Hi! The craft shops we supply keep asking for a three-tier cantilever sewing box, the kind whose trays step open like a staircase. Their customers sew at the dining table and want to see everything at once. I'm planning on 10,000 a year, leaving the factory at about €15. It lives in a heated living room, dry in winter and damp in summer, and it should look like it belongs there, not like a toolbox.

Shut, it has to fit a shelf space 420 mm long, 230 deep and 200 high. Empty, I'd like 1.6 kg or less. We need ten compartments, eight of them small ones under one lid, where a 40 mm reel can stand with the lid shut. Opened out, at least 90 mm of each lower tray, front to back, should be uncovered. It carries 5 kg: 2.5 in the bottom, 1.5 in the middle, 1 on top. Opening it loaded shouldn't take more than 30 N, and the trays must stay level within 3 degrees. Nothing inside may snag thread.

Opened out with the lid up, it must stand by itself, empty or with half a kilo in each tray. People also stop halfway, so it shouldn't go over backwards there with half a kilo in the top tray alone. Fully loaded and opened out, it should survive a hand leaning on the back edge of the top tray, say 50 N. The lid stays up on its own and takes a 20 N knock at its top edge. And people will drag the box towards them with one hand.

**Design reasoning**

**What the brief turns into**

Uncovering 90 mm of each tray sends the top tray far behind the base. That overhang, the 50 N hand on its back edge and the 1.6 kg limit pull against each other. The €15 aim rules out much hardware.

**Which way it opens, and what holds it up**

| Choice | Option | Outcome |
|---|---|---|
| Opening | Upper trays split, opening both ways | Balanced, but needs two lids and 28 pivots |
| | **Both upper trays step back** | One lid, 14 pivots; overhang to solve |
| Overhang | Shorter travel | Balancing the empty box on its back feet cuts each tray's travel to about 95 mm; only 85 mm is uncovered |
| | Ballast in the base | About 0.4 kg more, to balance half a kilo in each tray on the back feet; a hand of about 8 N still tips the loaded box |
| | **Two legs on the middle tray** | They land behind the base as the box opens |
| Walls | Moulded plastic | Large moulds to pay off, and a toolbox look |
| | **Pine strip** | Simple cutters, right look |

The trays share one 352 x 170 mm outline. Their heights are 64, 53 and 35 mm, and the lid adds 18, so the box is 170 high when shut.

**One link angle for three trays**

At each end, a long link joins all three trays. One short link joins the lower pair and another the upper pair, making two parallelograms. The long link gives both the same angle, so the top tray travels twice as far as the middle one.

When shut, each link spans 59 mm across and 44 up, a pitch of √(59² + 44²) = 73.6 mm. It swings 53° either side of upright. At both ends of travel the trays lie on the rims below, so the rims are the stops and weight keeps the stack shut. Each upper tray moves back 2 x 59 = 118 mm over the one below; less the 10 mm front wall, 108 mm is uncovered.

The outer pivots on the middle tray leave 13 mm of wood between hole and corner joint. The 44 mm rise puts the pivots 44, 24 and 15 mm above the undersides of the three trays. A rise of 53 would put the top one 33 mm up a 35 mm tray.

All links run in one plane. Neighbours are 43 mm apart face to face when upright and still 19 mm apart at the stops, which leaves room for a finger.

**Pivots that turn without working loose**

A wood screw tightened through a link would clamp it, and turning would loosen the screw. Instead, a shoulder screw seats on a flanged steel insert and the link turns on the 5 mm shoulder. A felt washer, squeezed from 2 to 1.5 mm, takes up wood movement and keeps the link off the varnish.

The insert needs a 7.5 mm blind hole. This sets the wall at 10 mm, with 2.5 mm left inside and no screw tip to snag thread.

The hand gives the worst load. The top tray levers over the middle tray's back rim: (50 x 118 + 16 x 47) / 35 mm between link lines / 2 ends ≈ 95 N per link. An insert should hold about 220 N sideways, an estimate to be tested.

**Staying upright**

By volume, the box weighs about 1.59 kg: pine 0.86, plywood 0.63, hardware 0.1. Fully open with the lid up, the centre of mass is (0.42 x 118 + 0.39 x 236 + 0.21 x 342 + 0.06 x 118) / 1.59 ≈ 139 mm behind the base's middle. The legs land at 204 to 213 mm.

Halfway, the legs are off the table. With upright links and the lid up, the empty box's moment is 0.42 x 59 + 0.39 x 118 + 0.21 x 224 + 0.06 x 59 ≈ 121 kg mm. Half a kilo spread over the top tray puts the centre at (121 + 59) / 2.09 ≈ 86 mm; in the back cells alone, at (121 + 78) / 2.09 ≈ 95 mm. The walls' own feet end at 85 mm. A 12 mm MDF floor would weigh 0.25 kg more and still leave the second centre at 86 mm.

So two pine back feet, glued behind the bottom tray, reach 30 mm further, to 115 mm. With 1 kg in the top tray and the box about to tip, each carries 13 N at its toe, or 13 x 30 / 3300 ≈ 0.12 MPa on the glue. The floor can then be plain 6 mm plywood; in MDF it would take the box to 1.61 kg.

**Lid, cells and pull**

One long and three cross dividers make eight cells of 80 x 73 mm. Tray and lid together give 32 + 15 = 47 mm of height for reels.

Finger scoops, half in the tray and half in the lid, open the lid without a knob. Two magnet pairs hold it shut, each magnet sunk 0.6 mm to soften the pull. Stop hinges hold it at 95°, with its weight behind the pin. A flared pull, 60 mm long and 20 deep, is glued and screwed to the front.

**Making 10,000 a year**

| Pieces | Material | Process and what it asks |
|---|---|---|
| Tray walls, lid rails | Pine | Strip planed to 10 mm; ends notched by a disc cutter, so notches are square and one width; arches, grooves and scoops routed; holes drilled blind, except the pull's two |
| Two tray floors, lid panel | Plywood, 3 mm | One part for all three, rebated to locate in its frame |
| Bottom floor | Plywood, 6 mm | Cut to size |
| Dividers | Plywood, 4 mm | Routed; laps end in the cutter's radius |
| Links | Pine, 8 mm | Routed and drilled in one set-up for equal pitch; grain lengthwise |
| Pull, back feet | Pine | Profiled strips, crosscut |
| Legs | Pine | Sawn, drilled |

The floors are sheet because solid pine 150 mm wide would swell and shrink against the walls.

Bought parts: 14 each of M4 inserts, shoulder screws and felt washers; two brass stop hinges; four 5 x 2 mm magnets; wood screws.

**Order of assembly**

1. Fix the pull to the loose front wall. Glue the bottom walls around their floor, then the back feet to the back wall.
2. Glue the upper frames to their panels, then add the legs and dividers.
3. Fill the gaps at the long divider's ends. Sand and varnish, then drive the inserts.
4. Fit the magnets and hinges.
5. Stack the trays shut in a fixture. Add washers, links and shoulder screws from outside.

**Check against the brief**

- Shelf space: met, 373 x 220 x 170 mm over links, pull and back feet.
- Mass of 1.6 kg: probably missed by a little. It is 1.59 by volume, but varnish on about 0.9 m², at some 40 g/m² dry, adds 0.04, for about 1.63. It is to be weighed with the friction hinges asked for below, which may add more. A 5 mm bottom floor would save 53 cm³ of plywood, or 0.04 kg.
- Ten compartments, 40 mm reels: met, with 47 mm of height.
- 90 mm uncovered: met, 108 mm in both trays.
- 5 kg load: to be tested. Under the middle floor, 15 N on about 10,000 mm² of glue is 0.0015 MPa.
- Opening force: met by calculation. Straight up from shut, (1.92 + 2 x 1.6 + 0.06) x 9.81 / 2 ≈ 25 N, plus about 1 N of drag.
- Level within 3°: met. Play of 0.3 mm per pivot gives about 1° per tier, 2° at the top.
- Standing fully open: met, with the centre at 139 mm when empty and (220 + 177) / 3.09 ≈ 128 mm with half a kilo in each tray, both well ahead of the legs.
- Stopping halfway: met by calculation wherever the trays rest by themselves. With half a kilo in the back cells, the centre is at 95 mm when the links are upright. It passes the back feet after another (115 - 95) x 2.09 / 2.68 ≈ 16 mm of link swing, or 12°, while the pivots' drag of about 0.12 N m holds the trays for only about 4°. With 1 kg there it starts at (121 + 156) / 2.59 ≈ 107 mm, to be tested. If let go from further back, the trays sink and the box should rock on to its legs. It rocks further on the back feet before the legs land, so this is to be tested too, and both again with the friction hinges on and the lid folded back.
- Hand on the back edge: to be tested. The loaded box tips at about 70 N, but an empty one at only 11 N. The brief asks for the 50 N only when fully loaded, so the legs can stay on the middle tray.
- Lid: stays up, met. Knock of 20 N: missed when the box is empty or lightly loaded. Fully open, a steady push at the lid's top edge, 324 mm up, tips the empty box over its legs at 1.59 x 9.81 x 74 / 324 ≈ 3.6 N. With the box held, the knock pulls 20 x 188 / (6 x 10) = 63 N on each tray-side hinge screw, against an estimated 120 N or more; to be tested. Friction hinges must replace the stop hinges and let the lid fold back at about 2 N; their torque and price have to be worked out. The model below doesn't have them, and mustn't be released without them.
- No snags: to be tested. No screw tips show inside, only the pull's two flush screw heads. The 0.5 mm gaps at the long divider's ends could catch a fine thread, so they are filled before varnishing.
- Dragging with one hand: met by the pull. At a friction of 0.5, the full box takes 6.6 x 9.81 x 0.5 ≈ 32 N. Hooked by one edge, the pull then has 32 / 600 + 32 x 11 / 1000 ≈ 0.4 MPa on its glue, against some 2 MPa for pine across the grain.
- Living-room look and climate: varnished pine, sheet floors and felt serve these; the climate is to be tested.
- €15: not costed; parts, labour and varnishing have to be priced at 10,000 a year before release. The shared panel, single wall thickness, one-way opening and lack of springs or a stack latch serve it.

There is no brake: away from upright, the trays must be led by hand.

design.py (build123d, millimetres) builds the pieces and their assembly, and ends with product, the parts list, where each made piece names the folder of its shop programs. Its other words: bodies: what moves as one, the first standing still; joins: how the copies of a body hold; joints: a tree, each at 0 in the pose drawn; holds_by: the pair that keeps a setting, or hand, or load; stops: copies that meet at the end of a range; loops: pins that close a linkage; order: each copy with the way it comes from, and how far; show: about six seconds of the product at work; carries: the load of its use; yearly: how many are made in a year; spec: the ratings, loads, sizes and flows of such a product.

FILE: design.py
"""Three-tier cantilever sewing box in lacquered pine."""
from math import atan2, cos, degrees, hypot, radians, sin, sqrt

from build123d import *


# Trays
LENGTH, DEPTH, WALL = 352, 170, 10
BOTTOM_H, MIDDLE_H, TOP_H, LID_H = 64, 53, 35, 18
EDGE = 1  # radius of the outer edges; the others are eased by sanding and drawn sharp
FINGER, GLUE_GAP = 6, 0.1
PLAY, END_PLAY = 0.3, 0.5  # in a slot or hole, and at each sawn edge that lies in one
FIRST_FINGER, LID_FIRST_FINGER = 5, 4  # the finger at a wall's base is narrower
PANEL, LIP = 3, 2  # a plywood panel's rebate locates it in its frame, and only its lip shows
FOOT, ARCH_H, ARCH_R, SEAM = 34, 11, 50, 0.8  # the feet are cut from the walls, and their seam is a V groove
FLOOR_TOP = 21
FLOOR_T, GROOVE = 6, 4  # a plain plywood floor, let into the walls
SCOOP_Y, SCOOP_DEPTH, SCOOP_R = -46, 4, 55  # finger scoops, half in the top tray and half in the lid
CELL, HOUSING, DIVIDER_H, DIVIDER_T = 84, 3, 31.5, 4  # dividers for eight cells

# Linkage
STEP, RISE = 59, 44  # from pivot to pivot of a link when shut, across and up
PITCH = hypot(STEP, RISE)
SWING = degrees(atan2(STEP, RISE))  # each way from upright
LEAN = 4
BOTTOM_PIVOT = 44
MIDDLE_PIVOT = BOTTOM_PIVOT + RISE - BOTTOM_H
TOP_PIVOT = MIDDLE_PIVOT + RISE - MIDDLE_H
LINK_W, LINK_T, LINK_END, LINK_END_R = 16, 8, 12, 10

# Pivots: a shoulder screw is drawn tight on a steel insert in the wall; the link turns on the shoulder, against a felt washer
PIVOT_D, PIVOT_PITCH, PIVOT_L, SHOULDER_D, SHOULDER_L = 4, 0.7, 6, 5, 8
HEAD_D, HEAD_T = 7.5, 1.5
INSERT = dict(d=7.5, length=8, pitch=2.5, pilot=6, depth=7.5)  # flanged screw-in insert M4 x 8 and its blind hole
FLANGE_D, FLANGE_T, FELT_T = 9, 1, 2
LINK_HOLE, LINK_SEAT = SHOULDER_D + PLAY, HEAD_D + PLAY
SHOULDER_END = -HEAD_T - SHOULDER_L
LINK_OUT = FLANGE_T - SHOULDER_END  # from the wall to a link's outer face and its flush screw heads

# Pull, legs and back feet
PULL_L, PULL_OUT, PULL_ROOT, PULL_H = 60, 20, 10, 22
PULL_NECK, PULL_DOME, PULL_COVE, PULL_NOSE, PULL_EDGE = 5, 5, 8, 2, 1.5
PULL_Z = 38
PULL_SCREW_X = 18
LEG_X, LEG_T = 117, 10  # the legs land as the open trays meet the rims, and carry the overhang
LEG_L, LEG_W, LEG_RELIEF, LEG_SCREW_Z, LEG_SINK = 110, 20, 1, (14, 35), 1
BACK_FOOT_X, BACK_FOOT_W, BACK_FOOT_OUT = 154, 22, 30  # between legs and corner joints; they steady the half-open box
BACK_FOOT_H, BACK_FOOT_TOE = 30, 12

# Lid hardware
HINGE_X, HINGE_L, LEAF_W, LEAF_T, LID_OPEN = 110, 30, 16, 1.5, 95  # 30 mm stop hinges
KNUCKLE_D, KNUCKLE_L, HINGE_PIN, HINGE_LUG = 5, 12, 2.5, 7
HINGE_HOLES = [(x, -6) for x in (-10, 0, 10)]  # near the pin, far from the edge that the leaf heels on
HINGE_OUT = KNUCKLE_D / 2 + GLUE_GAP
MAGNET_X, MAGNET_D, MAGNET_T = 140, 5, 2  # two pairs with unlike poles facing
MAGNET_HOLE, MAGNET_DEPTH = 5.2, 2.6  # sunk, so that the lid lets go before the trays lift

# Countersunk wood screws: diameter, length, clearance drill, pilot drill, depth of pilot
SCREW = dict(d=3.5, length=16, clear=3.8, pilot=2.3, depth=7.5)
PULL_SCREW = dict(d=3, length=25, clear=3.3, pilot=2, depth=16)
HINGE_SCREW = dict(d=2, length=8, clear=2.2, pilot=1.4, depth=7.5)

ON_BASE = (Align.CENTER, Align.CENTER, Align.MIN)
UNDER = (Align.CENTER, Align.CENTER, Align.MAX)
OUTSIDE = Plane.XZ  # of a wall: x along it, y up from its base
INSIDE = Plane(origin=(0, WALL, 0), x_dir=(1, 0, 0), z_dir=(0, 1, 0))  # x along it, y down
LEAF_FACE = Plane.XZ.offset(LEAF_T - HINGE_OUT)
DIVIDER_X = (-CELL, 0, CELL)
SLOT, GROOVE_W = DIVIDER_T + PLAY, FLOOR_T + PLAY
GROOVE_Z = FLOOR_TOP - FLOOR_T + (GROOVE_W - GLUE_GAP) / 2


def pair(x):
    return (-x, x)


def notches(height, first, at_base):
    """Lower and upper flank of each notch in a wall's end."""
    lines = [first - FINGER, *range(first, height - 2, FINGER)]
    return [(z - GLUE_GAP / 2, z + FINGER + GLUE_GAP / 2) for z in lines[0 if at_base else 1::2]]


def finger_wall(length, height, at_base, first=FIRST_FINGER):
    """A wall along x with its outer face on y = 0 and its rim up; at_base: its lowest notch is open."""
    with BuildPart() as wall:
        Box(length, WALL, height, align=(Align.CENTER, Align.MIN, Align.MIN))
        outer = wall.edges().filter_by(lambda e: e.center().Y < WALL - EDGE and e.center().Z > EDGE)
        fillet(outer, EDGE)
        with BuildSketch(OUTSIDE):
            for low, high in notches(height, first, at_base):
                with Locations([(x, (low + high) / 2) for x in pair(length / 2)]):
                    Rectangle(2 * WALL, high - low)
        extrude(amount=-WALL, mode=Mode.SUBTRACT)
    return wall.part


def arch_line(length):
    """The arch between the feet of a bottom wall."""
    toe = length / 2 - FOOT
    crown = toe - sqrt(ARCH_R**2 - (ARCH_R - ARCH_H) ** 2)
    with BuildLine(mode=Mode.PRIVATE) as arch:
        RadiusArc((toe, 0), (crown, ARCH_H), -ARCH_R)
        Line((crown, ARCH_H), (-crown, ARCH_H))
        RadiusArc((-crown, ARCH_H), (-toe, 0), -ARCH_R)
    return arch.wire()


def groove_length(length):
    """Stopped inside the fingers; its round ends begin at the floor's corners."""
    return length - 2 * (WALL - GROOVE + END_PLAY) + GROOVE_W


def footed_wall(length, at_base):
    arch = arch_line(length)
    with BuildPart() as wall:
        add(finger_wall(length, BOTTOM_H, at_base))
        with BuildSketch(OUTSIDE):
            make_face([*arch.edges(), Edge.make_line(arch @ 0, arch @ 1)])
        extrude(amount=-WALL, mode=Mode.SUBTRACT)
        with BuildSketch(Plane.YZ):
            with Locations((0, ARCH_H)):
                RegularPolygon(SEAM, 4)
        extrude(amount=length / 2, both=True, mode=Mode.SUBTRACT)
        with BuildSketch(INSIDE):
            with Locations((0, -GROOVE_Z)):
                SlotOverall(groove_length(length), GROOVE_W)
        extrude(amount=-GROOVE, mode=Mode.SUBTRACT)
    return wall.part


def with_pilots(blank, places, screw):
    """Blind pilot holes in a wall's outer face."""
    with BuildPart() as wall:
        add(blank)
        with Locations(OUTSIDE), Locations(places):
            Hole(screw["pilot"] / 2, screw["depth"])
    return wall.part


def with_housings(blank):
    """Slots across a top wall's inner face for the dividers."""
    with BuildPart() as wall:
        add(blank)
        with Locations([(x, WALL, 0) for x in DIVIDER_X]):
            Box(SLOT, 2 * HOUSING, TOP_H, align=ON_BASE, mode=Mode.SUBTRACT)
    return wall.part


def with_magnet_seats(blank, height):
    with BuildPart() as wall:
        add(blank)
        with Locations([(x, WALL / 2, height) for x in pair(MAGNET_X)]):
            Hole(MAGNET_HOLE / 2, MAGNET_DEPTH)
    return wall.part


def with_scoop(blank, height, hand):
    with BuildPart() as wall:
        add(blank)
        with Locations((hand * SCOOP_Y, SCOOP_DEPTH - SCOOP_R, height)):
            Cone(SCOOP_R - SCOOP_DEPTH - EDGE, SCOOP_R, SCOOP_DEPTH + EDGE, align=UNDER, mode=Mode.SUBTRACT)
    return wall.part


# Pilot holes, as (along, up) on a wall's outer face; hand is 1 on the right, -1 on the left
def bottom_pivots(hand):
    return [(hand * y, BOTTOM_PIVOT) for y in (0, STEP)]


def top_pivots(hand):
    return [(hand * y, TOP_PIVOT - LIP) for y in (-STEP, 0)]


def hinge_pilots(height):
    return [(at + x, height + z) for at in pair(HINGE_X) for x, z in HINGE_HOLES]


MIDDLE_PIVOTS = [(y, MIDDLE_PIVOT - LIP) for y in (-STEP, 0, STEP)]
LEG_PILOTS = [(x, z - LIP) for x in pair(LEG_X) for z in LEG_SCREW_Z]


def make_bottom_back():
    return footed_wall(LENGTH, at_base=False)


def make_bottom_front():
    with BuildPart() as wall:
        add(make_bottom_back())
        with Locations(INSIDE), Locations([(x, -PULL_Z) for x in pair(PULL_SCREW_X)]):
            CounterSinkHole(PULL_SCREW["clear"] / 2, PULL_SCREW["d"], counter_sink_angle=90)
    return wall.part


def make_bottom_right_end():
    return with_pilots(footed_wall(DEPTH, at_base=True), bottom_pivots(1), INSERT)


def make_bottom_left_end():
    return with_pilots(footed_wall(DEPTH, at_base=True), bottom_pivots(-1), INSERT)


def make_bottom_floor():
    """Its top on z = 0."""
    inset = 2 * (WALL - GROOVE + END_PLAY)
    with BuildPart() as floor:
        Box(LENGTH - inset, DEPTH - inset, FLOOR_T, align=UNDER)
    return floor.part


def make_middle_front():
    return finger_wall(LENGTH, MIDDLE_H - LIP, at_base=True)


def make_middle_back():
    return with_pilots(make_middle_front(), LEG_PILOTS, SCREW)


def make_middle_end():
    return with_pilots(finger_wall(DEPTH, MIDDLE_H - LIP, at_base=False), MIDDLE_PIVOTS, INSERT)


def make_top_front():
    wall = with_housings(finger_wall(LENGTH, TOP_H - LIP, at_base=True))
    return with_magnet_seats(wall, TOP_H - LIP)


def make_top_back():
    wall = with_housings(finger_wall(LENGTH, TOP_H - LIP, at_base=True))
    return with_pilots(wall, hinge_pilots(TOP_H - LIP), HINGE_SCREW)


def top_end(hand):
    wall = with_scoop(finger_wall(DEPTH, TOP_H - LIP, at_base=False), TOP_H - LIP, hand)
    return with_pilots(wall, top_pivots(hand), INSERT)


def make_top_right_end():
    return top_end(1)


def make_top_left_end():
    return top_end(-1)


def lid_rail(length, at_base):
    return finger_wall(length, LID_H - LIP, at_base, LID_FIRST_FINGER)


def make_lid_front():
    return with_magnet_seats(lid_rail(LENGTH, at_base=True), LID_H - LIP)


def make_lid_back():
    return with_pilots(lid_rail(LENGTH, at_base=True), hinge_pilots(LID_H - LIP), HINGE_SCREW)


def make_lid_right_end():
    return with_scoop(lid_rail(DEPTH, at_base=False), LID_H - LIP, -1)


def make_lid_left_end():
    return with_scoop(lid_rail(DEPTH, at_base=False), LID_H - LIP, 1)


def make_panel():
    """Floor of the upper trays and, turned over, top of the lid."""
    with BuildPart() as panel:
        with BuildSketch():
            RectangleRounded(LENGTH, DEPTH, EDGE)
        extrude(amount=LIP)
        fillet(panel.edges().group_by(Axis.Z)[0], EDGE)
        with BuildSketch(Plane.XY.offset(LIP)):
            Rectangle(LENGTH - 2 * (WALL + PLAY), DEPTH - 2 * (WALL + PLAY))
        extrude(amount=PANEL - LIP)
    return panel.part


def lapped_strip(length, laps):
    """Lies flat; the half laps open toward +y and have relieved corners."""
    with BuildPart() as divider:
        with BuildSketch():
            Rectangle(length, DIVIDER_H)
            with Locations([(x, DIVIDER_H / 2) for x in laps]):
                SlotCenterToCenter(DIVIDER_H, SLOT, rotation=90, mode=Mode.SUBTRACT)
        extrude(amount=DIVIDER_T / 2, both=True)
    return divider.part


def make_long_divider():
    return lapped_strip(LENGTH - 2 * (WALL + END_PLAY), DIVIDER_X)


def make_cross_divider():
    return lapped_strip(DEPTH - 2 * (WALL - HOUSING + END_PLAY), [0])


def link_outline(holes):
    span = (holes - 1) * PITCH
    corner = LINK_END - LINK_END_R + sqrt(LINK_END_R**2 - (LINK_W / 2) ** 2)
    with BuildSketch(mode=Mode.PRIVATE) as outline:
        with BuildLine():
            foot = RadiusArc((LINK_W / 2, -corner), (-LINK_W / 2, -corner), LINK_END_R)
            head = RadiusArc((-LINK_W / 2, span + corner), (LINK_W / 2, span + corner), LINK_END_R)
            Line(foot @ 1, head @ 0)
            Line(head @ 1, foot @ 0)
        make_face()
        fillet(outline.vertices(), 2 * EDGE)
    return outline.face()


def link_bar(holes):
    """Along y from its lowest pivot, with its outer face on z = 0."""
    with BuildPart() as link:
        extrude(link_outline(holes), amount=LINK_T, dir=(0, 0, -1))
        fillet(link.edges().group_by(Axis.Z)[-1], EDGE)
        with Locations([(0, k * PITCH) for k in range(holes)]):
            CounterBoreHole(LINK_HOLE / 2, LINK_SEAT / 2, HEAD_T)
    return link.part


def make_long_link():
    return link_bar(3)


def make_short_link():
    return link_bar(2)


def pull_section():
    """Root on y = 0, flaring to a domed face toward -y."""
    half = [(PULL_ROOT / 2, 0), (PULL_ROOT / 2, -PULL_NECK), (PULL_H / 2, PULL_DOME - PULL_OUT)]
    with BuildSketch(mode=Mode.PRIVATE) as section:
        with BuildLine():
            neck = Polyline([(-x, y) for x, y in half[::-1]] + half)
            ThreePointArc(neck @ 0, (0, -PULL_OUT), neck @ 1)
        make_face()
        fillet(section.vertices().group_by(Axis.Y)[0], PULL_NOSE)
        fillet(section.vertices().group_by(Axis.Y)[-2], PULL_COVE)
    return section.face()


def make_pull():
    """Along z, about its middle."""
    with BuildPart() as pull:
        extrude(pull_section(), amount=PULL_L / 2, dir=(0, 0, 1), both=True)
        ends = pull.edges().filter_by(lambda e: abs(e.center().Z) > PULL_L / 4 and e.center().Y < -EDGE)
        fillet(ends, PULL_EDGE)
        with Locations([Location((0, 0, z), (-90, 0, 0)) for z in pair(PULL_SCREW_X)]):
            Hole(PULL_SCREW["pilot"] / 2, PULL_SCREW["depth"])
    return pull.part


def make_leg():
    """Along y from its foot; its face on z = 0 is relieved where it passes the bottom tray."""
    with BuildPart() as leg:
        Box(LEG_W, LEG_L, LEG_T, align=(Align.CENTER, Align.MIN, Align.MAX))
        Box(LEG_W, BOTTOM_H + LIP, LEG_RELIEF, align=(Align.CENTER, Align.MIN, Align.MAX), mode=Mode.SUBTRACT)
        with Locations([Location((0, BOTTOM_H + z, -LEG_T), (180, 0, 0)) for z in LEG_SCREW_Z]):
            CounterSinkHole(SCREW["clear"] / 2, SCREW["d"] + LEG_SINK, counter_sink_angle=90)
    return leg.part


def make_back_foot():
    """Its root on y = 0, tapering toward +y; the grain runs along x, as in the wall."""
    with BuildPart() as foot:
        with BuildSketch(Plane.YZ):
            Polygon((0, 0), (BACK_FOOT_OUT, 0), (BACK_FOOT_OUT, BACK_FOOT_TOE), (0, BACK_FOOT_H), align=None)
        extrude(amount=BACK_FOOT_W / 2, both=True)
    return foot.part


def cross_head_screw(d, outline):
    with BuildPart() as screw:
        with BuildSketch(Plane.XZ):
            Polygon(*outline, align=None)
        revolve(axis=Axis.Z)
        for angle in (0, 90):
            with BuildSketch(Plane.XZ.rotated((0, 0, angle))):
                Polygon((-0.6 * d, 0), (0, -0.6 * d), (0.6 * d, 0), align=None)
            extrude(amount=d / 8, both=True, mode=Mode.SUBTRACT)
    return screw.part


def make_screw(d, length, **_):
    return cross_head_screw(d, [(0, 0), (0, -length), (0.04 * d, -length), (d / 2, 1.2 * d - length), (d / 2, -d / 2), (d, 0)])


def make_pivot_screw():
    steps = [(HEAD_D / 2, 0, -HEAD_T), (SHOULDER_D / 2, -HEAD_T, SHOULDER_END), (PIVOT_D / 2, SHOULDER_END, SHOULDER_END - PIVOT_L)]
    return cross_head_screw(PIVOT_D, [(0, 0), *[(r, z) for r, *ends in steps for z in ends], (0, SHOULDER_END - PIVOT_L)])


def make_pivot_insert():
    """Its flange seats on the wall at z = 0."""
    with BuildPart() as insert:
        Cylinder(FLANGE_D / 2, FLANGE_T, align=ON_BASE)
        Cylinder(INSERT["d"] / 2, INSERT["length"] - FLANGE_T, align=UNDER)
        Hole(PIVOT_D / 2)
    return insert.part


def make_pivot_washer():
    # Squeezed by a quarter between flange and link, with about 2.5 N, but drawn free
    with BuildPart() as washer:
        Cylinder(FLANGE_D / 2, FELT_T, align=ON_BASE)
        Hole(SHOULDER_D / 2)
    return washer.part


def make_magnet():
    with BuildPart() as magnet:
        Cylinder(MAGNET_D / 2, MAGNET_T, align=ON_BASE)
    return magnet.part


def make_hinge_leaf(fixed):
    """Pin along x. The fixed leaf has the outer knuckles, the pin and the lugs that stop the lid."""
    side = (HINGE_L - KNUCKLE_L - PLAY) / 2
    knuckles = [(x, side) for x in pair((HINGE_L - side) / 2)] if fixed else [(0, KNUCKLE_L)]
    with BuildPart() as leaf:
        with BuildSketch(Plane.XZ.offset(-HINGE_OUT)):
            with Locations((0, -(LEAF_W + HINGE_OUT) / 2)):
                RectangleRounded(HINGE_L, LEAF_W - HINGE_OUT, EDGE)
        extrude(amount=LEAF_T)
        for x, width in knuckles:
            with BuildSketch(Plane.YZ.offset(x)):
                Circle(KNUCKLE_D / 2)
                with Locations((HINGE_OUT, 0)):
                    Rectangle(LEAF_T, KNUCKLE_D, align=Align.MAX)
                if fixed:
                    with Locations(Rot(Z=LID_OPEN) * Pos(HINGE_OUT - LEAF_T, 0)):
                        Rectangle(2 * LEAF_T, HINGE_LUG, align=(Align.MAX, Align.MIN))
            extrude(amount=width / 2, both=True)
        if fixed:
            Cylinder(HINGE_PIN / 2, HINGE_L, rotation=(0, 90, 0))
        else:
            Cylinder((HINGE_PIN + GLUE_GAP) / 2, HINGE_L, rotation=(0, 90, 0), mode=Mode.SUBTRACT)
        with Locations(LEAF_FACE), Locations(HINGE_HOLES):
            CounterSinkHole(HINGE_SCREW["clear"] / 2, HINGE_SCREW["d"], counter_sink_angle=90)
    return leaf.part


# Each tier stands at the middle of its underside; the lid is a tray turned over
BACK = STEP - PITCH * sin(radians(LEAN))
LIFT = PITCH * cos(radians(LEAN)) - RISE
BOTTOM = Location()
MIDDLE = Pos(0, BACK, BOTTOM_H + LIFT)
TOP = MIDDLE * Pos(0, BACK, MIDDLE_H + LIFT)
LID = TOP * Pos(0, 0, TOP_H + LID_H) * Rot(Y=180)
FRONT_WALL = Pos(0, -DEPTH / 2)
BACK_WALL = Rot(Z=180) * FRONT_WALL
END_WALL = {hand: Rot(Z=90 * hand) * Pos(0, -LENGTH / 2) for hand in (1, -1)}
ON_PANEL = Pos(0, 0, LIP)


def pivots(hand):
    """On the walls' outer faces, z outward: two on the bottom tray, three on the middle, two on the top."""
    rows = [(BOTTOM, bottom_pivots(hand)), (MIDDLE * ON_PANEL, MIDDLE_PIVOTS[::hand]), (TOP * ON_PANEL, top_pivots(hand))]
    return [tier * END_WALL[hand] * OUTSIDE.location * Pos(place) for tier, row in rows for place in row]


def link_place(hand, pivot):
    return pivots(hand)[pivot] * Pos(0, 0, LINK_OUT) * Rot(Z=hand * LEAN)


if __name__ == "__main__":
    panel, middle_end, leg, magnet = make_panel(), make_middle_end(), make_leg(), make_magnet()
    long_link, short_link, cross_divider = make_long_link(), make_short_link(), make_cross_divider()
    screw, pull_screw, hinge_screw = make_screw(**SCREW), make_screw(**PULL_SCREW), make_screw(**HINGE_SCREW)
    insert, washer, pivot_screw = make_pivot_insert(), make_pivot_washer(), make_pivot_screw()
    back_foot = make_back_foot()
    tray_leaf, lid_leaf = make_hinge_leaf(True), make_hinge_leaf(False)
    all_pivots = pivots(1) + pivots(-1)
    pull = FRONT_WALL * Pos(0, 0, PULL_Z)
    legs = [MIDDLE * Pos(x, DEPTH / 2, -BOTTOM_H) * Rot(X=90) for x in pair(LEG_X)]
    dividers = TOP * Pos(0, 0, PANEL + DIVIDER_H / 2)
    rims = [TOP * Pos(0, 0, TOP_H), LID * Pos(0, 0, LID_H)]
    hinges = [rim * BACK_WALL * Pos(x, -HINGE_OUT) for rim, hand in zip(rims, (1, -1)) for x in pair(hand * HINGE_X)]

    assembly = Compound(children=[
        FRONT_WALL * make_bottom_front(),  # Bottom front-1
        BACK_WALL * make_bottom_back(),  # Bottom back-1
        END_WALL[1] * make_bottom_right_end(),  # Bottom right end-1
        END_WALL[-1] * make_bottom_left_end(),  # Bottom left end-1
        Pos(0, 0, FLOOR_TOP) * make_bottom_floor(),  # Bottom floor-1
        *[tier * panel for tier in (MIDDLE, TOP)],  # Tray floor
        MIDDLE * ON_PANEL * FRONT_WALL * make_middle_front(),  # Middle front-1
        MIDDLE * ON_PANEL * BACK_WALL * make_middle_back(),  # Middle back-1
        *[MIDDLE * ON_PANEL * end * middle_end for end in END_WALL.values()],  # Middle end
        TOP * ON_PANEL * FRONT_WALL * make_top_front(),  # Top front-1
        TOP * ON_PANEL * BACK_WALL * make_top_back(),  # Top back-1
        TOP * ON_PANEL * END_WALL[1] * make_top_right_end(),  # Top right end-1
        TOP * ON_PANEL * END_WALL[-1] * make_top_left_end(),  # Top left end-1
        dividers * Rot(X=90) * make_long_divider(),  # Long divider-1
        *[dividers * Pos(x, 0) * Rot(Z=90) * Rot(X=-90) * cross_divider for x in DIVIDER_X],  # Cross divider
        LID * panel,  # Lid panel-1
        LID * ON_PANEL * FRONT_WALL * make_lid_front(),  # Lid front-1
        LID * ON_PANEL * BACK_WALL * make_lid_back(),  # Lid back-1
        LID * ON_PANEL * END_WALL[-1] * make_lid_right_end(),  # Lid right end-1
        LID * ON_PANEL * END_WALL[1] * make_lid_left_end(),  # Lid left end-1
        *[link_place(hand, 1) * long_link for hand in (1, -1)],  # Long link
        *[link_place(hand, pivot) * short_link for hand in (1, -1) for pivot in (0, 4)],  # Short link
        *[place * insert for place in all_pivots],  # Pivot insert
        *[place * Pos(0, 0, FLANGE_T) * washer for place in all_pivots],  # Pivot washer
        *[place * Pos(0, 0, LINK_OUT) * pivot_screw for place in all_pivots],  # Pivot screw
        pull * Rot(Y=90) * make_pull(),  # Pull-1
        *[pull * INSIDE.location * Pos(x, 0) * pull_screw for x in pair(PULL_SCREW_X)],  # Pull screw
        *[Pos(x, DEPTH / 2) * back_foot for x in pair(BACK_FOOT_X)],  # Back foot
        *[place * leg for place in legs],  # Leg
        *[place * Pos(0, BOTTOM_H + z, LEG_SINK - LEG_T) * Rot(X=180) * screw for place in legs for z in LEG_SCREW_Z],  # Leg screw
        *[place * tray_leaf for place in hinges[:2]],  # Hinge tray leaf
        *[place * lid_leaf for place in hinges[2:]],  # Hinge lid leaf
        *[place * LEAF_FACE.location * Pos(hole) * hinge_screw for place in hinges for hole in HINGE_HOLES],  # Hinge screw
        *[rim * FRONT_WALL * Pos(x, WALL / 2, -MAGNET_DEPTH) * magnet for rim in rims for x in pair(MAGNET_X)],  # Magnet
    ])

def copies(name, *numbers):
    return [f"{name}-{n}" for n in numbers]


def made(name, material, folder=None):
    return {"folder": folder or name.lower().replace(" ", "_"), "material": material, "finish": "#e09655 varnish on pine"}


def fasteners(*places):
    """Inserts, washers and screws at these of the seven pivots, on both ends."""
    numbers = [n + end for n in places for end in (0, 7)]
    return [f"Pivot {name}-{n}" for name in ("insert", "washer", "screw") for n in numbers]


def thread(male, d, pitch, top, bottom):
    return {"male": male, "d": d, "pitch": pitch, "from": [0, 0, top], "to": [0, 0, bottom]}


def put(names, way, travel=30):
    return {"put": names, "from": way, "travel": travel}


def frame_steps(frame, panel_from):
    front, back, right, left, sheet = frame
    return [{"put": [back]}, put([right], RIGHT), put([left], LEFT), put([front], AHEAD), put([sheet], panel_from)]


def insert_steps(*places):
    return [put(copies("Pivot insert", *[n + end for n in places]), way) for end, way in ((0, RIGHT), (7, LEFT))]


def link_steps(link, numbers):
    outside = RIGHT if numbers[0] <= 7 else LEFT
    return [put(names, outside) for names in (copies("Pivot washer", *numbers), [link], copies("Pivot screw", *numbers))]


def glued(frame):
    """Four finger joints, and the panel in all four walls."""
    front, back, right, left, sheet = frame
    return [[a, b, "glue"] for a in (front, back) for b in (right, left)] + [[sheet, wall, "glue"] for wall in frame[:4]]


def pin(hand, pivot):
    return {"at": list(pivots(hand)[pivot].position), "axis": [-1, 0, 0]}


PINE = ["Bottom front", "Bottom back", "Bottom right end", "Bottom left end", "Middle front", "Middle back", "Middle end",
        "Top front", "Top back", "Top right end", "Top left end", "Lid front", "Lid back",
        "Lid right end", "Lid left end", "Long link", "Short link", "Pull", "Back foot", "Leg"]
BOTTOM_FRAME = ["Bottom front-1", "Bottom back-1", "Bottom right end-1", "Bottom left end-1", "Bottom floor-1"]
MIDDLE_FRAME = ["Middle front-1", "Middle back-1", "Middle end-1", "Middle end-2", "Tray floor-1"]
TOP_FRAME = ["Top front-1", "Top back-1", "Top right end-1", "Top left end-1", "Tray floor-2"]
LID_FRAME = ["Lid front-1", "Lid back-1", "Lid right end-1", "Lid left end-1", "Lid panel-1"]
LINK_PIVOTS = {"Long link-1": (2, 4, 6), "Long link-2": (9, 11, 13), "Short link-1": (1, 3), "Short link-3": (8, 10),
               "Short link-2": (5, 7), "Short link-4": (12, 14)}
CROSS_DIVIDERS = copies("Cross divider", 1, 2, 3)
RIGHT, LEFT, AHEAD, BEHIND, ABOVE, BELOW = [1, 0, 0], [-1, 0, 0], [0, -1, 0], [0, 1, 0], [0, 0, 1], [0, 0, -1]
HINGE = {"bought": f"brass box hinge {HINGE_L} x {2 * LEAF_W} with {LID_OPEN} degree stop", "material": "brass C260", "finish": "brass"}
ZINC_STEEL = {"material": "cold-heading steel C10C", "finish": "zinc steel"}

product = {
    "name": "Three-tier cantilever sewing box",
    "yearly": 10000,
    "pieces": {
        **{name: made(name, "pine") for name in PINE},
        **{name: made(name, "plywood") for name in ("Bottom floor", "Long divider", "Cross divider")},
        **{name: made(name, "plywood", "panel") for name in ("Tray floor", "Lid panel")},
        "Pivot insert": {"bought": "flanged screw-in insert for wood M4 x 8", **ZINC_STEEL, "grams": 2, "threads": [
            thread(True, INSERT["d"], -INSERT["pitch"], 0, FLANGE_T - INSERT["length"]),
            thread(False, PIVOT_D, PIVOT_PITCH, FLANGE_T, FLANGE_T - INSERT["length"])]},
        "Pivot washer": {"bought": "soft felt washer 5 x 9 x 2", "material": "felt", "finish": "brown felt", "grams": 0.02},
        "Pivot screw": {"bought": "flat-head shoulder screw M4 x 6, shoulder 5 x 8, with thread lock patch", **ZINC_STEEL, "grams": 2.2,
                        "threads": [thread(True, PIVOT_D, PIVOT_PITCH, SHOULDER_END, SHOULDER_END - PIVOT_L)]},
        "Leg screw": {"bought": "WOOD 3.5x16"},
        "Pull screw": {"bought": "WOOD 3x25"},
        "Hinge screw": {"bought": "WOOD 2x8"},
        "Hinge tray leaf": {**HINGE, "grams": 10.5},
        "Hinge lid leaf": {**HINGE, "grams": 6.5},
        "Magnet": {"bought": "MAGNET 5x2"},
    },
    "bodies": {
        "bottom tray": BOTTOM_FRAME,
        "middle tray": MIDDLE_FRAME + copies("Leg", 1, 2) + copies("Leg screw", 1, 2, 3, 4) + fasteners(3, 4, 5),
        "top tray": TOP_FRAME + CROSS_DIVIDERS + ["Long divider-1"] + fasteners(6, 7)
        + copies("Hinge tray leaf", 1, 2) + copies("Hinge screw", *range(1, 7)) + copies("Magnet", 1, 2),
        "lid": LID_FRAME + copies("Hinge lid leaf", 1, 2) + copies("Hinge screw", *range(7, 13)) + copies("Magnet", 3, 4),
        "right long link": ["Long link-1"], "right lower link": ["Short link-1"], "right upper link": ["Short link-2"],
        "left long link": ["Long link-2"], "left lower link": ["Short link-3"], "left upper link": ["Short link-4"],
    },
    "joins": [
        *glued(BOTTOM_FRAME), *glued(MIDDLE_FRAME), *glued(TOP_FRAME), *glued(LID_FRAME),
        ["Long divider-1", "Tray floor-2", "glue"],
        *[[divider, other, "glue"] for divider in CROSS_DIVIDERS for other in ("Top front-1", "Top back-1", "Tray floor-2")],
        *[[magnet, "Top front-1", "glue"] for magnet in copies("Magnet", 1, 2)],
        *[[magnet, "Lid front-1", "glue"] for magnet in copies("Magnet", 3, 4)],
        *[[leg, "Middle back-1", "glue"] for leg in copies("Leg", 1, 2)],
        ["Pull-1", "Bottom front-1", "glue"],
        *[[foot, "Bottom back-1", "glue"] for foot in copies("Back foot", 1, 2)],
    ],
    "joints": [
        # The hands lead the top tray by its ends from stop to stop. The pivots drag about 0.12 N m in all, so the trays stay
        # only within about 6 degrees of upright links, over the feet; from further back they sink on to the legs
        {"name": "open", "type": "hinge", "on": "bottom tray", "moves": "right long link", **pin(1, 1),
         "range": [LEAN - SWING, LEAN + SWING], "holds_by": "hand"},
        {"name": "middle pivot", "type": "hinge", "on": "right long link", "moves": "middle tray", **pin(1, 3)},
        {"name": "top pivot", "type": "hinge", "on": "right long link", "moves": "top tray", **pin(1, 5)},
        {"name": "left long pivot", "type": "hinge", "on": "bottom tray", "moves": "left long link", **pin(-1, 1)},
        {"name": "right lower pivot", "type": "hinge", "on": "bottom tray", "moves": "right lower link", **pin(1, 0)},
        {"name": "left lower pivot", "type": "hinge", "on": "bottom tray", "moves": "left lower link", **pin(-1, 0)},
        {"name": "right upper pivot", "type": "hinge", "on": "middle tray", "moves": "right upper link", **pin(1, 4)},
        {"name": "left upper pivot", "type": "hinge", "on": "middle tray", "moves": "left upper link", **pin(-1, 4)},
        # The magnets keep the lid shut, and its weight keeps it open against the hinges' lugs
        {"name": "lid", "type": "hinge", "on": "top tray", "moves": "lid", "axis": [-1, 0, 0],
         "at": list((TOP * Pos(0, DEPTH / 2 + HINGE_OUT, TOP_H)).position), "range": [0, LID_OPEN], "holds_by": "hand"},
    ],
    "loops": [
        {"between": ["right lower link", "middle tray"], **pin(1, 2)},
        {"between": ["right upper link", "top tray"], **pin(1, 6)},
        {"between": ["left lower link", "middle tray"], **pin(-1, 2)},
        {"between": ["left upper link", "top tray"], **pin(-1, 6)},
        {"between": ["left long link", "middle tray"], **pin(-1, 3)},
        {"between": ["left long link", "top tray"], **pin(-1, 5)},
    ],
    "stops": [
        # Both upper trays land on the rims below at either end, and the legs land on the table
        {"joint": "open", "at": LEAN - SWING, "between": ["Tray floor-1", "Bottom right end-1"]},
        {"joint": "open", "at": LEAN + SWING, "between": ["Tray floor-1", "Bottom right end-1"]},
        {"joint": "lid", "at": 0, "between": ["Lid front-1", "Top front-1"]},
        {"joint": "lid", "at": LID_OPEN, "between": ["Hinge lid leaf-1", "Hinge tray leaf-1"]},
    ],
    "order": [
        # Pull, back feet and legs are glued to bare wood; the trays are sanded and varnished before the hardware goes on
        {"put": ["Bottom front-1"]}, put(["Pull-1"], AHEAD), put(copies("Pull screw", 1, 2), BEHIND),
        put(["Bottom floor-1"], BEHIND), put(["Bottom right end-1"], RIGHT), put(["Bottom left end-1"], LEFT), put(["Bottom back-1"], BEHIND),
        put(copies("Back foot", 1, 2), BEHIND),
        *insert_steps(1, 2),
        {"group": "middle tray", "steps": [
            *frame_steps(MIDDLE_FRAME, BELOW), put(copies("Leg", 1, 2), BEHIND), put(copies("Leg screw", 1, 2, 3, 4), BEHIND),
            *insert_steps(3, 4, 5)]},
        {"group": "lid", "steps": [*frame_steps(LID_FRAME, ABOVE), put(copies("Magnet", 3, 4), BELOW)]},
        {"group": "top tray", "steps": [
            *frame_steps(TOP_FRAME, BELOW), put(["Long divider-1"], ABOVE, 40), put(CROSS_DIVIDERS, ABOVE, 40),
            *insert_steps(6, 7), put(copies("Magnet", 1, 2), ABOVE),
            put(["@lid"], ABOVE), put(copies("Hinge lid leaf", 1, 2) + copies("Hinge tray leaf", 1, 2), BEHIND),
            put(copies("Hinge screw", *range(1, 13)), BEHIND)]},
        put(["@middle tray"], ABOVE, 80), put(["@top tray"], ABOVE, 80),
        *[step for link, numbers in LINK_PIVOTS.items() for step in link_steps(link, numbers)],
    ],
    "show": [
        {"move": {"open": LEAN - SWING}, "seconds": 1.2},
        {"move": {"open": LEAN + SWING}, "seconds": 2},
        {"move": {"lid": LID_OPEN}, "seconds": 1.2},
        {"move": {"lid": 0}, "seconds": 1},
        {"move": {"open": 0}, "seconds": 1},
    ],
    "carries": [{"on": ["Bottom floor-1"], "newtons": 25}, {"on": ["Tray floor-1"], "newtons": 15}, {"on": ["Tray floor-2"], "newtons": 10}],
    "spec": {"size": [370, None, 226], "grams": 1590},
}
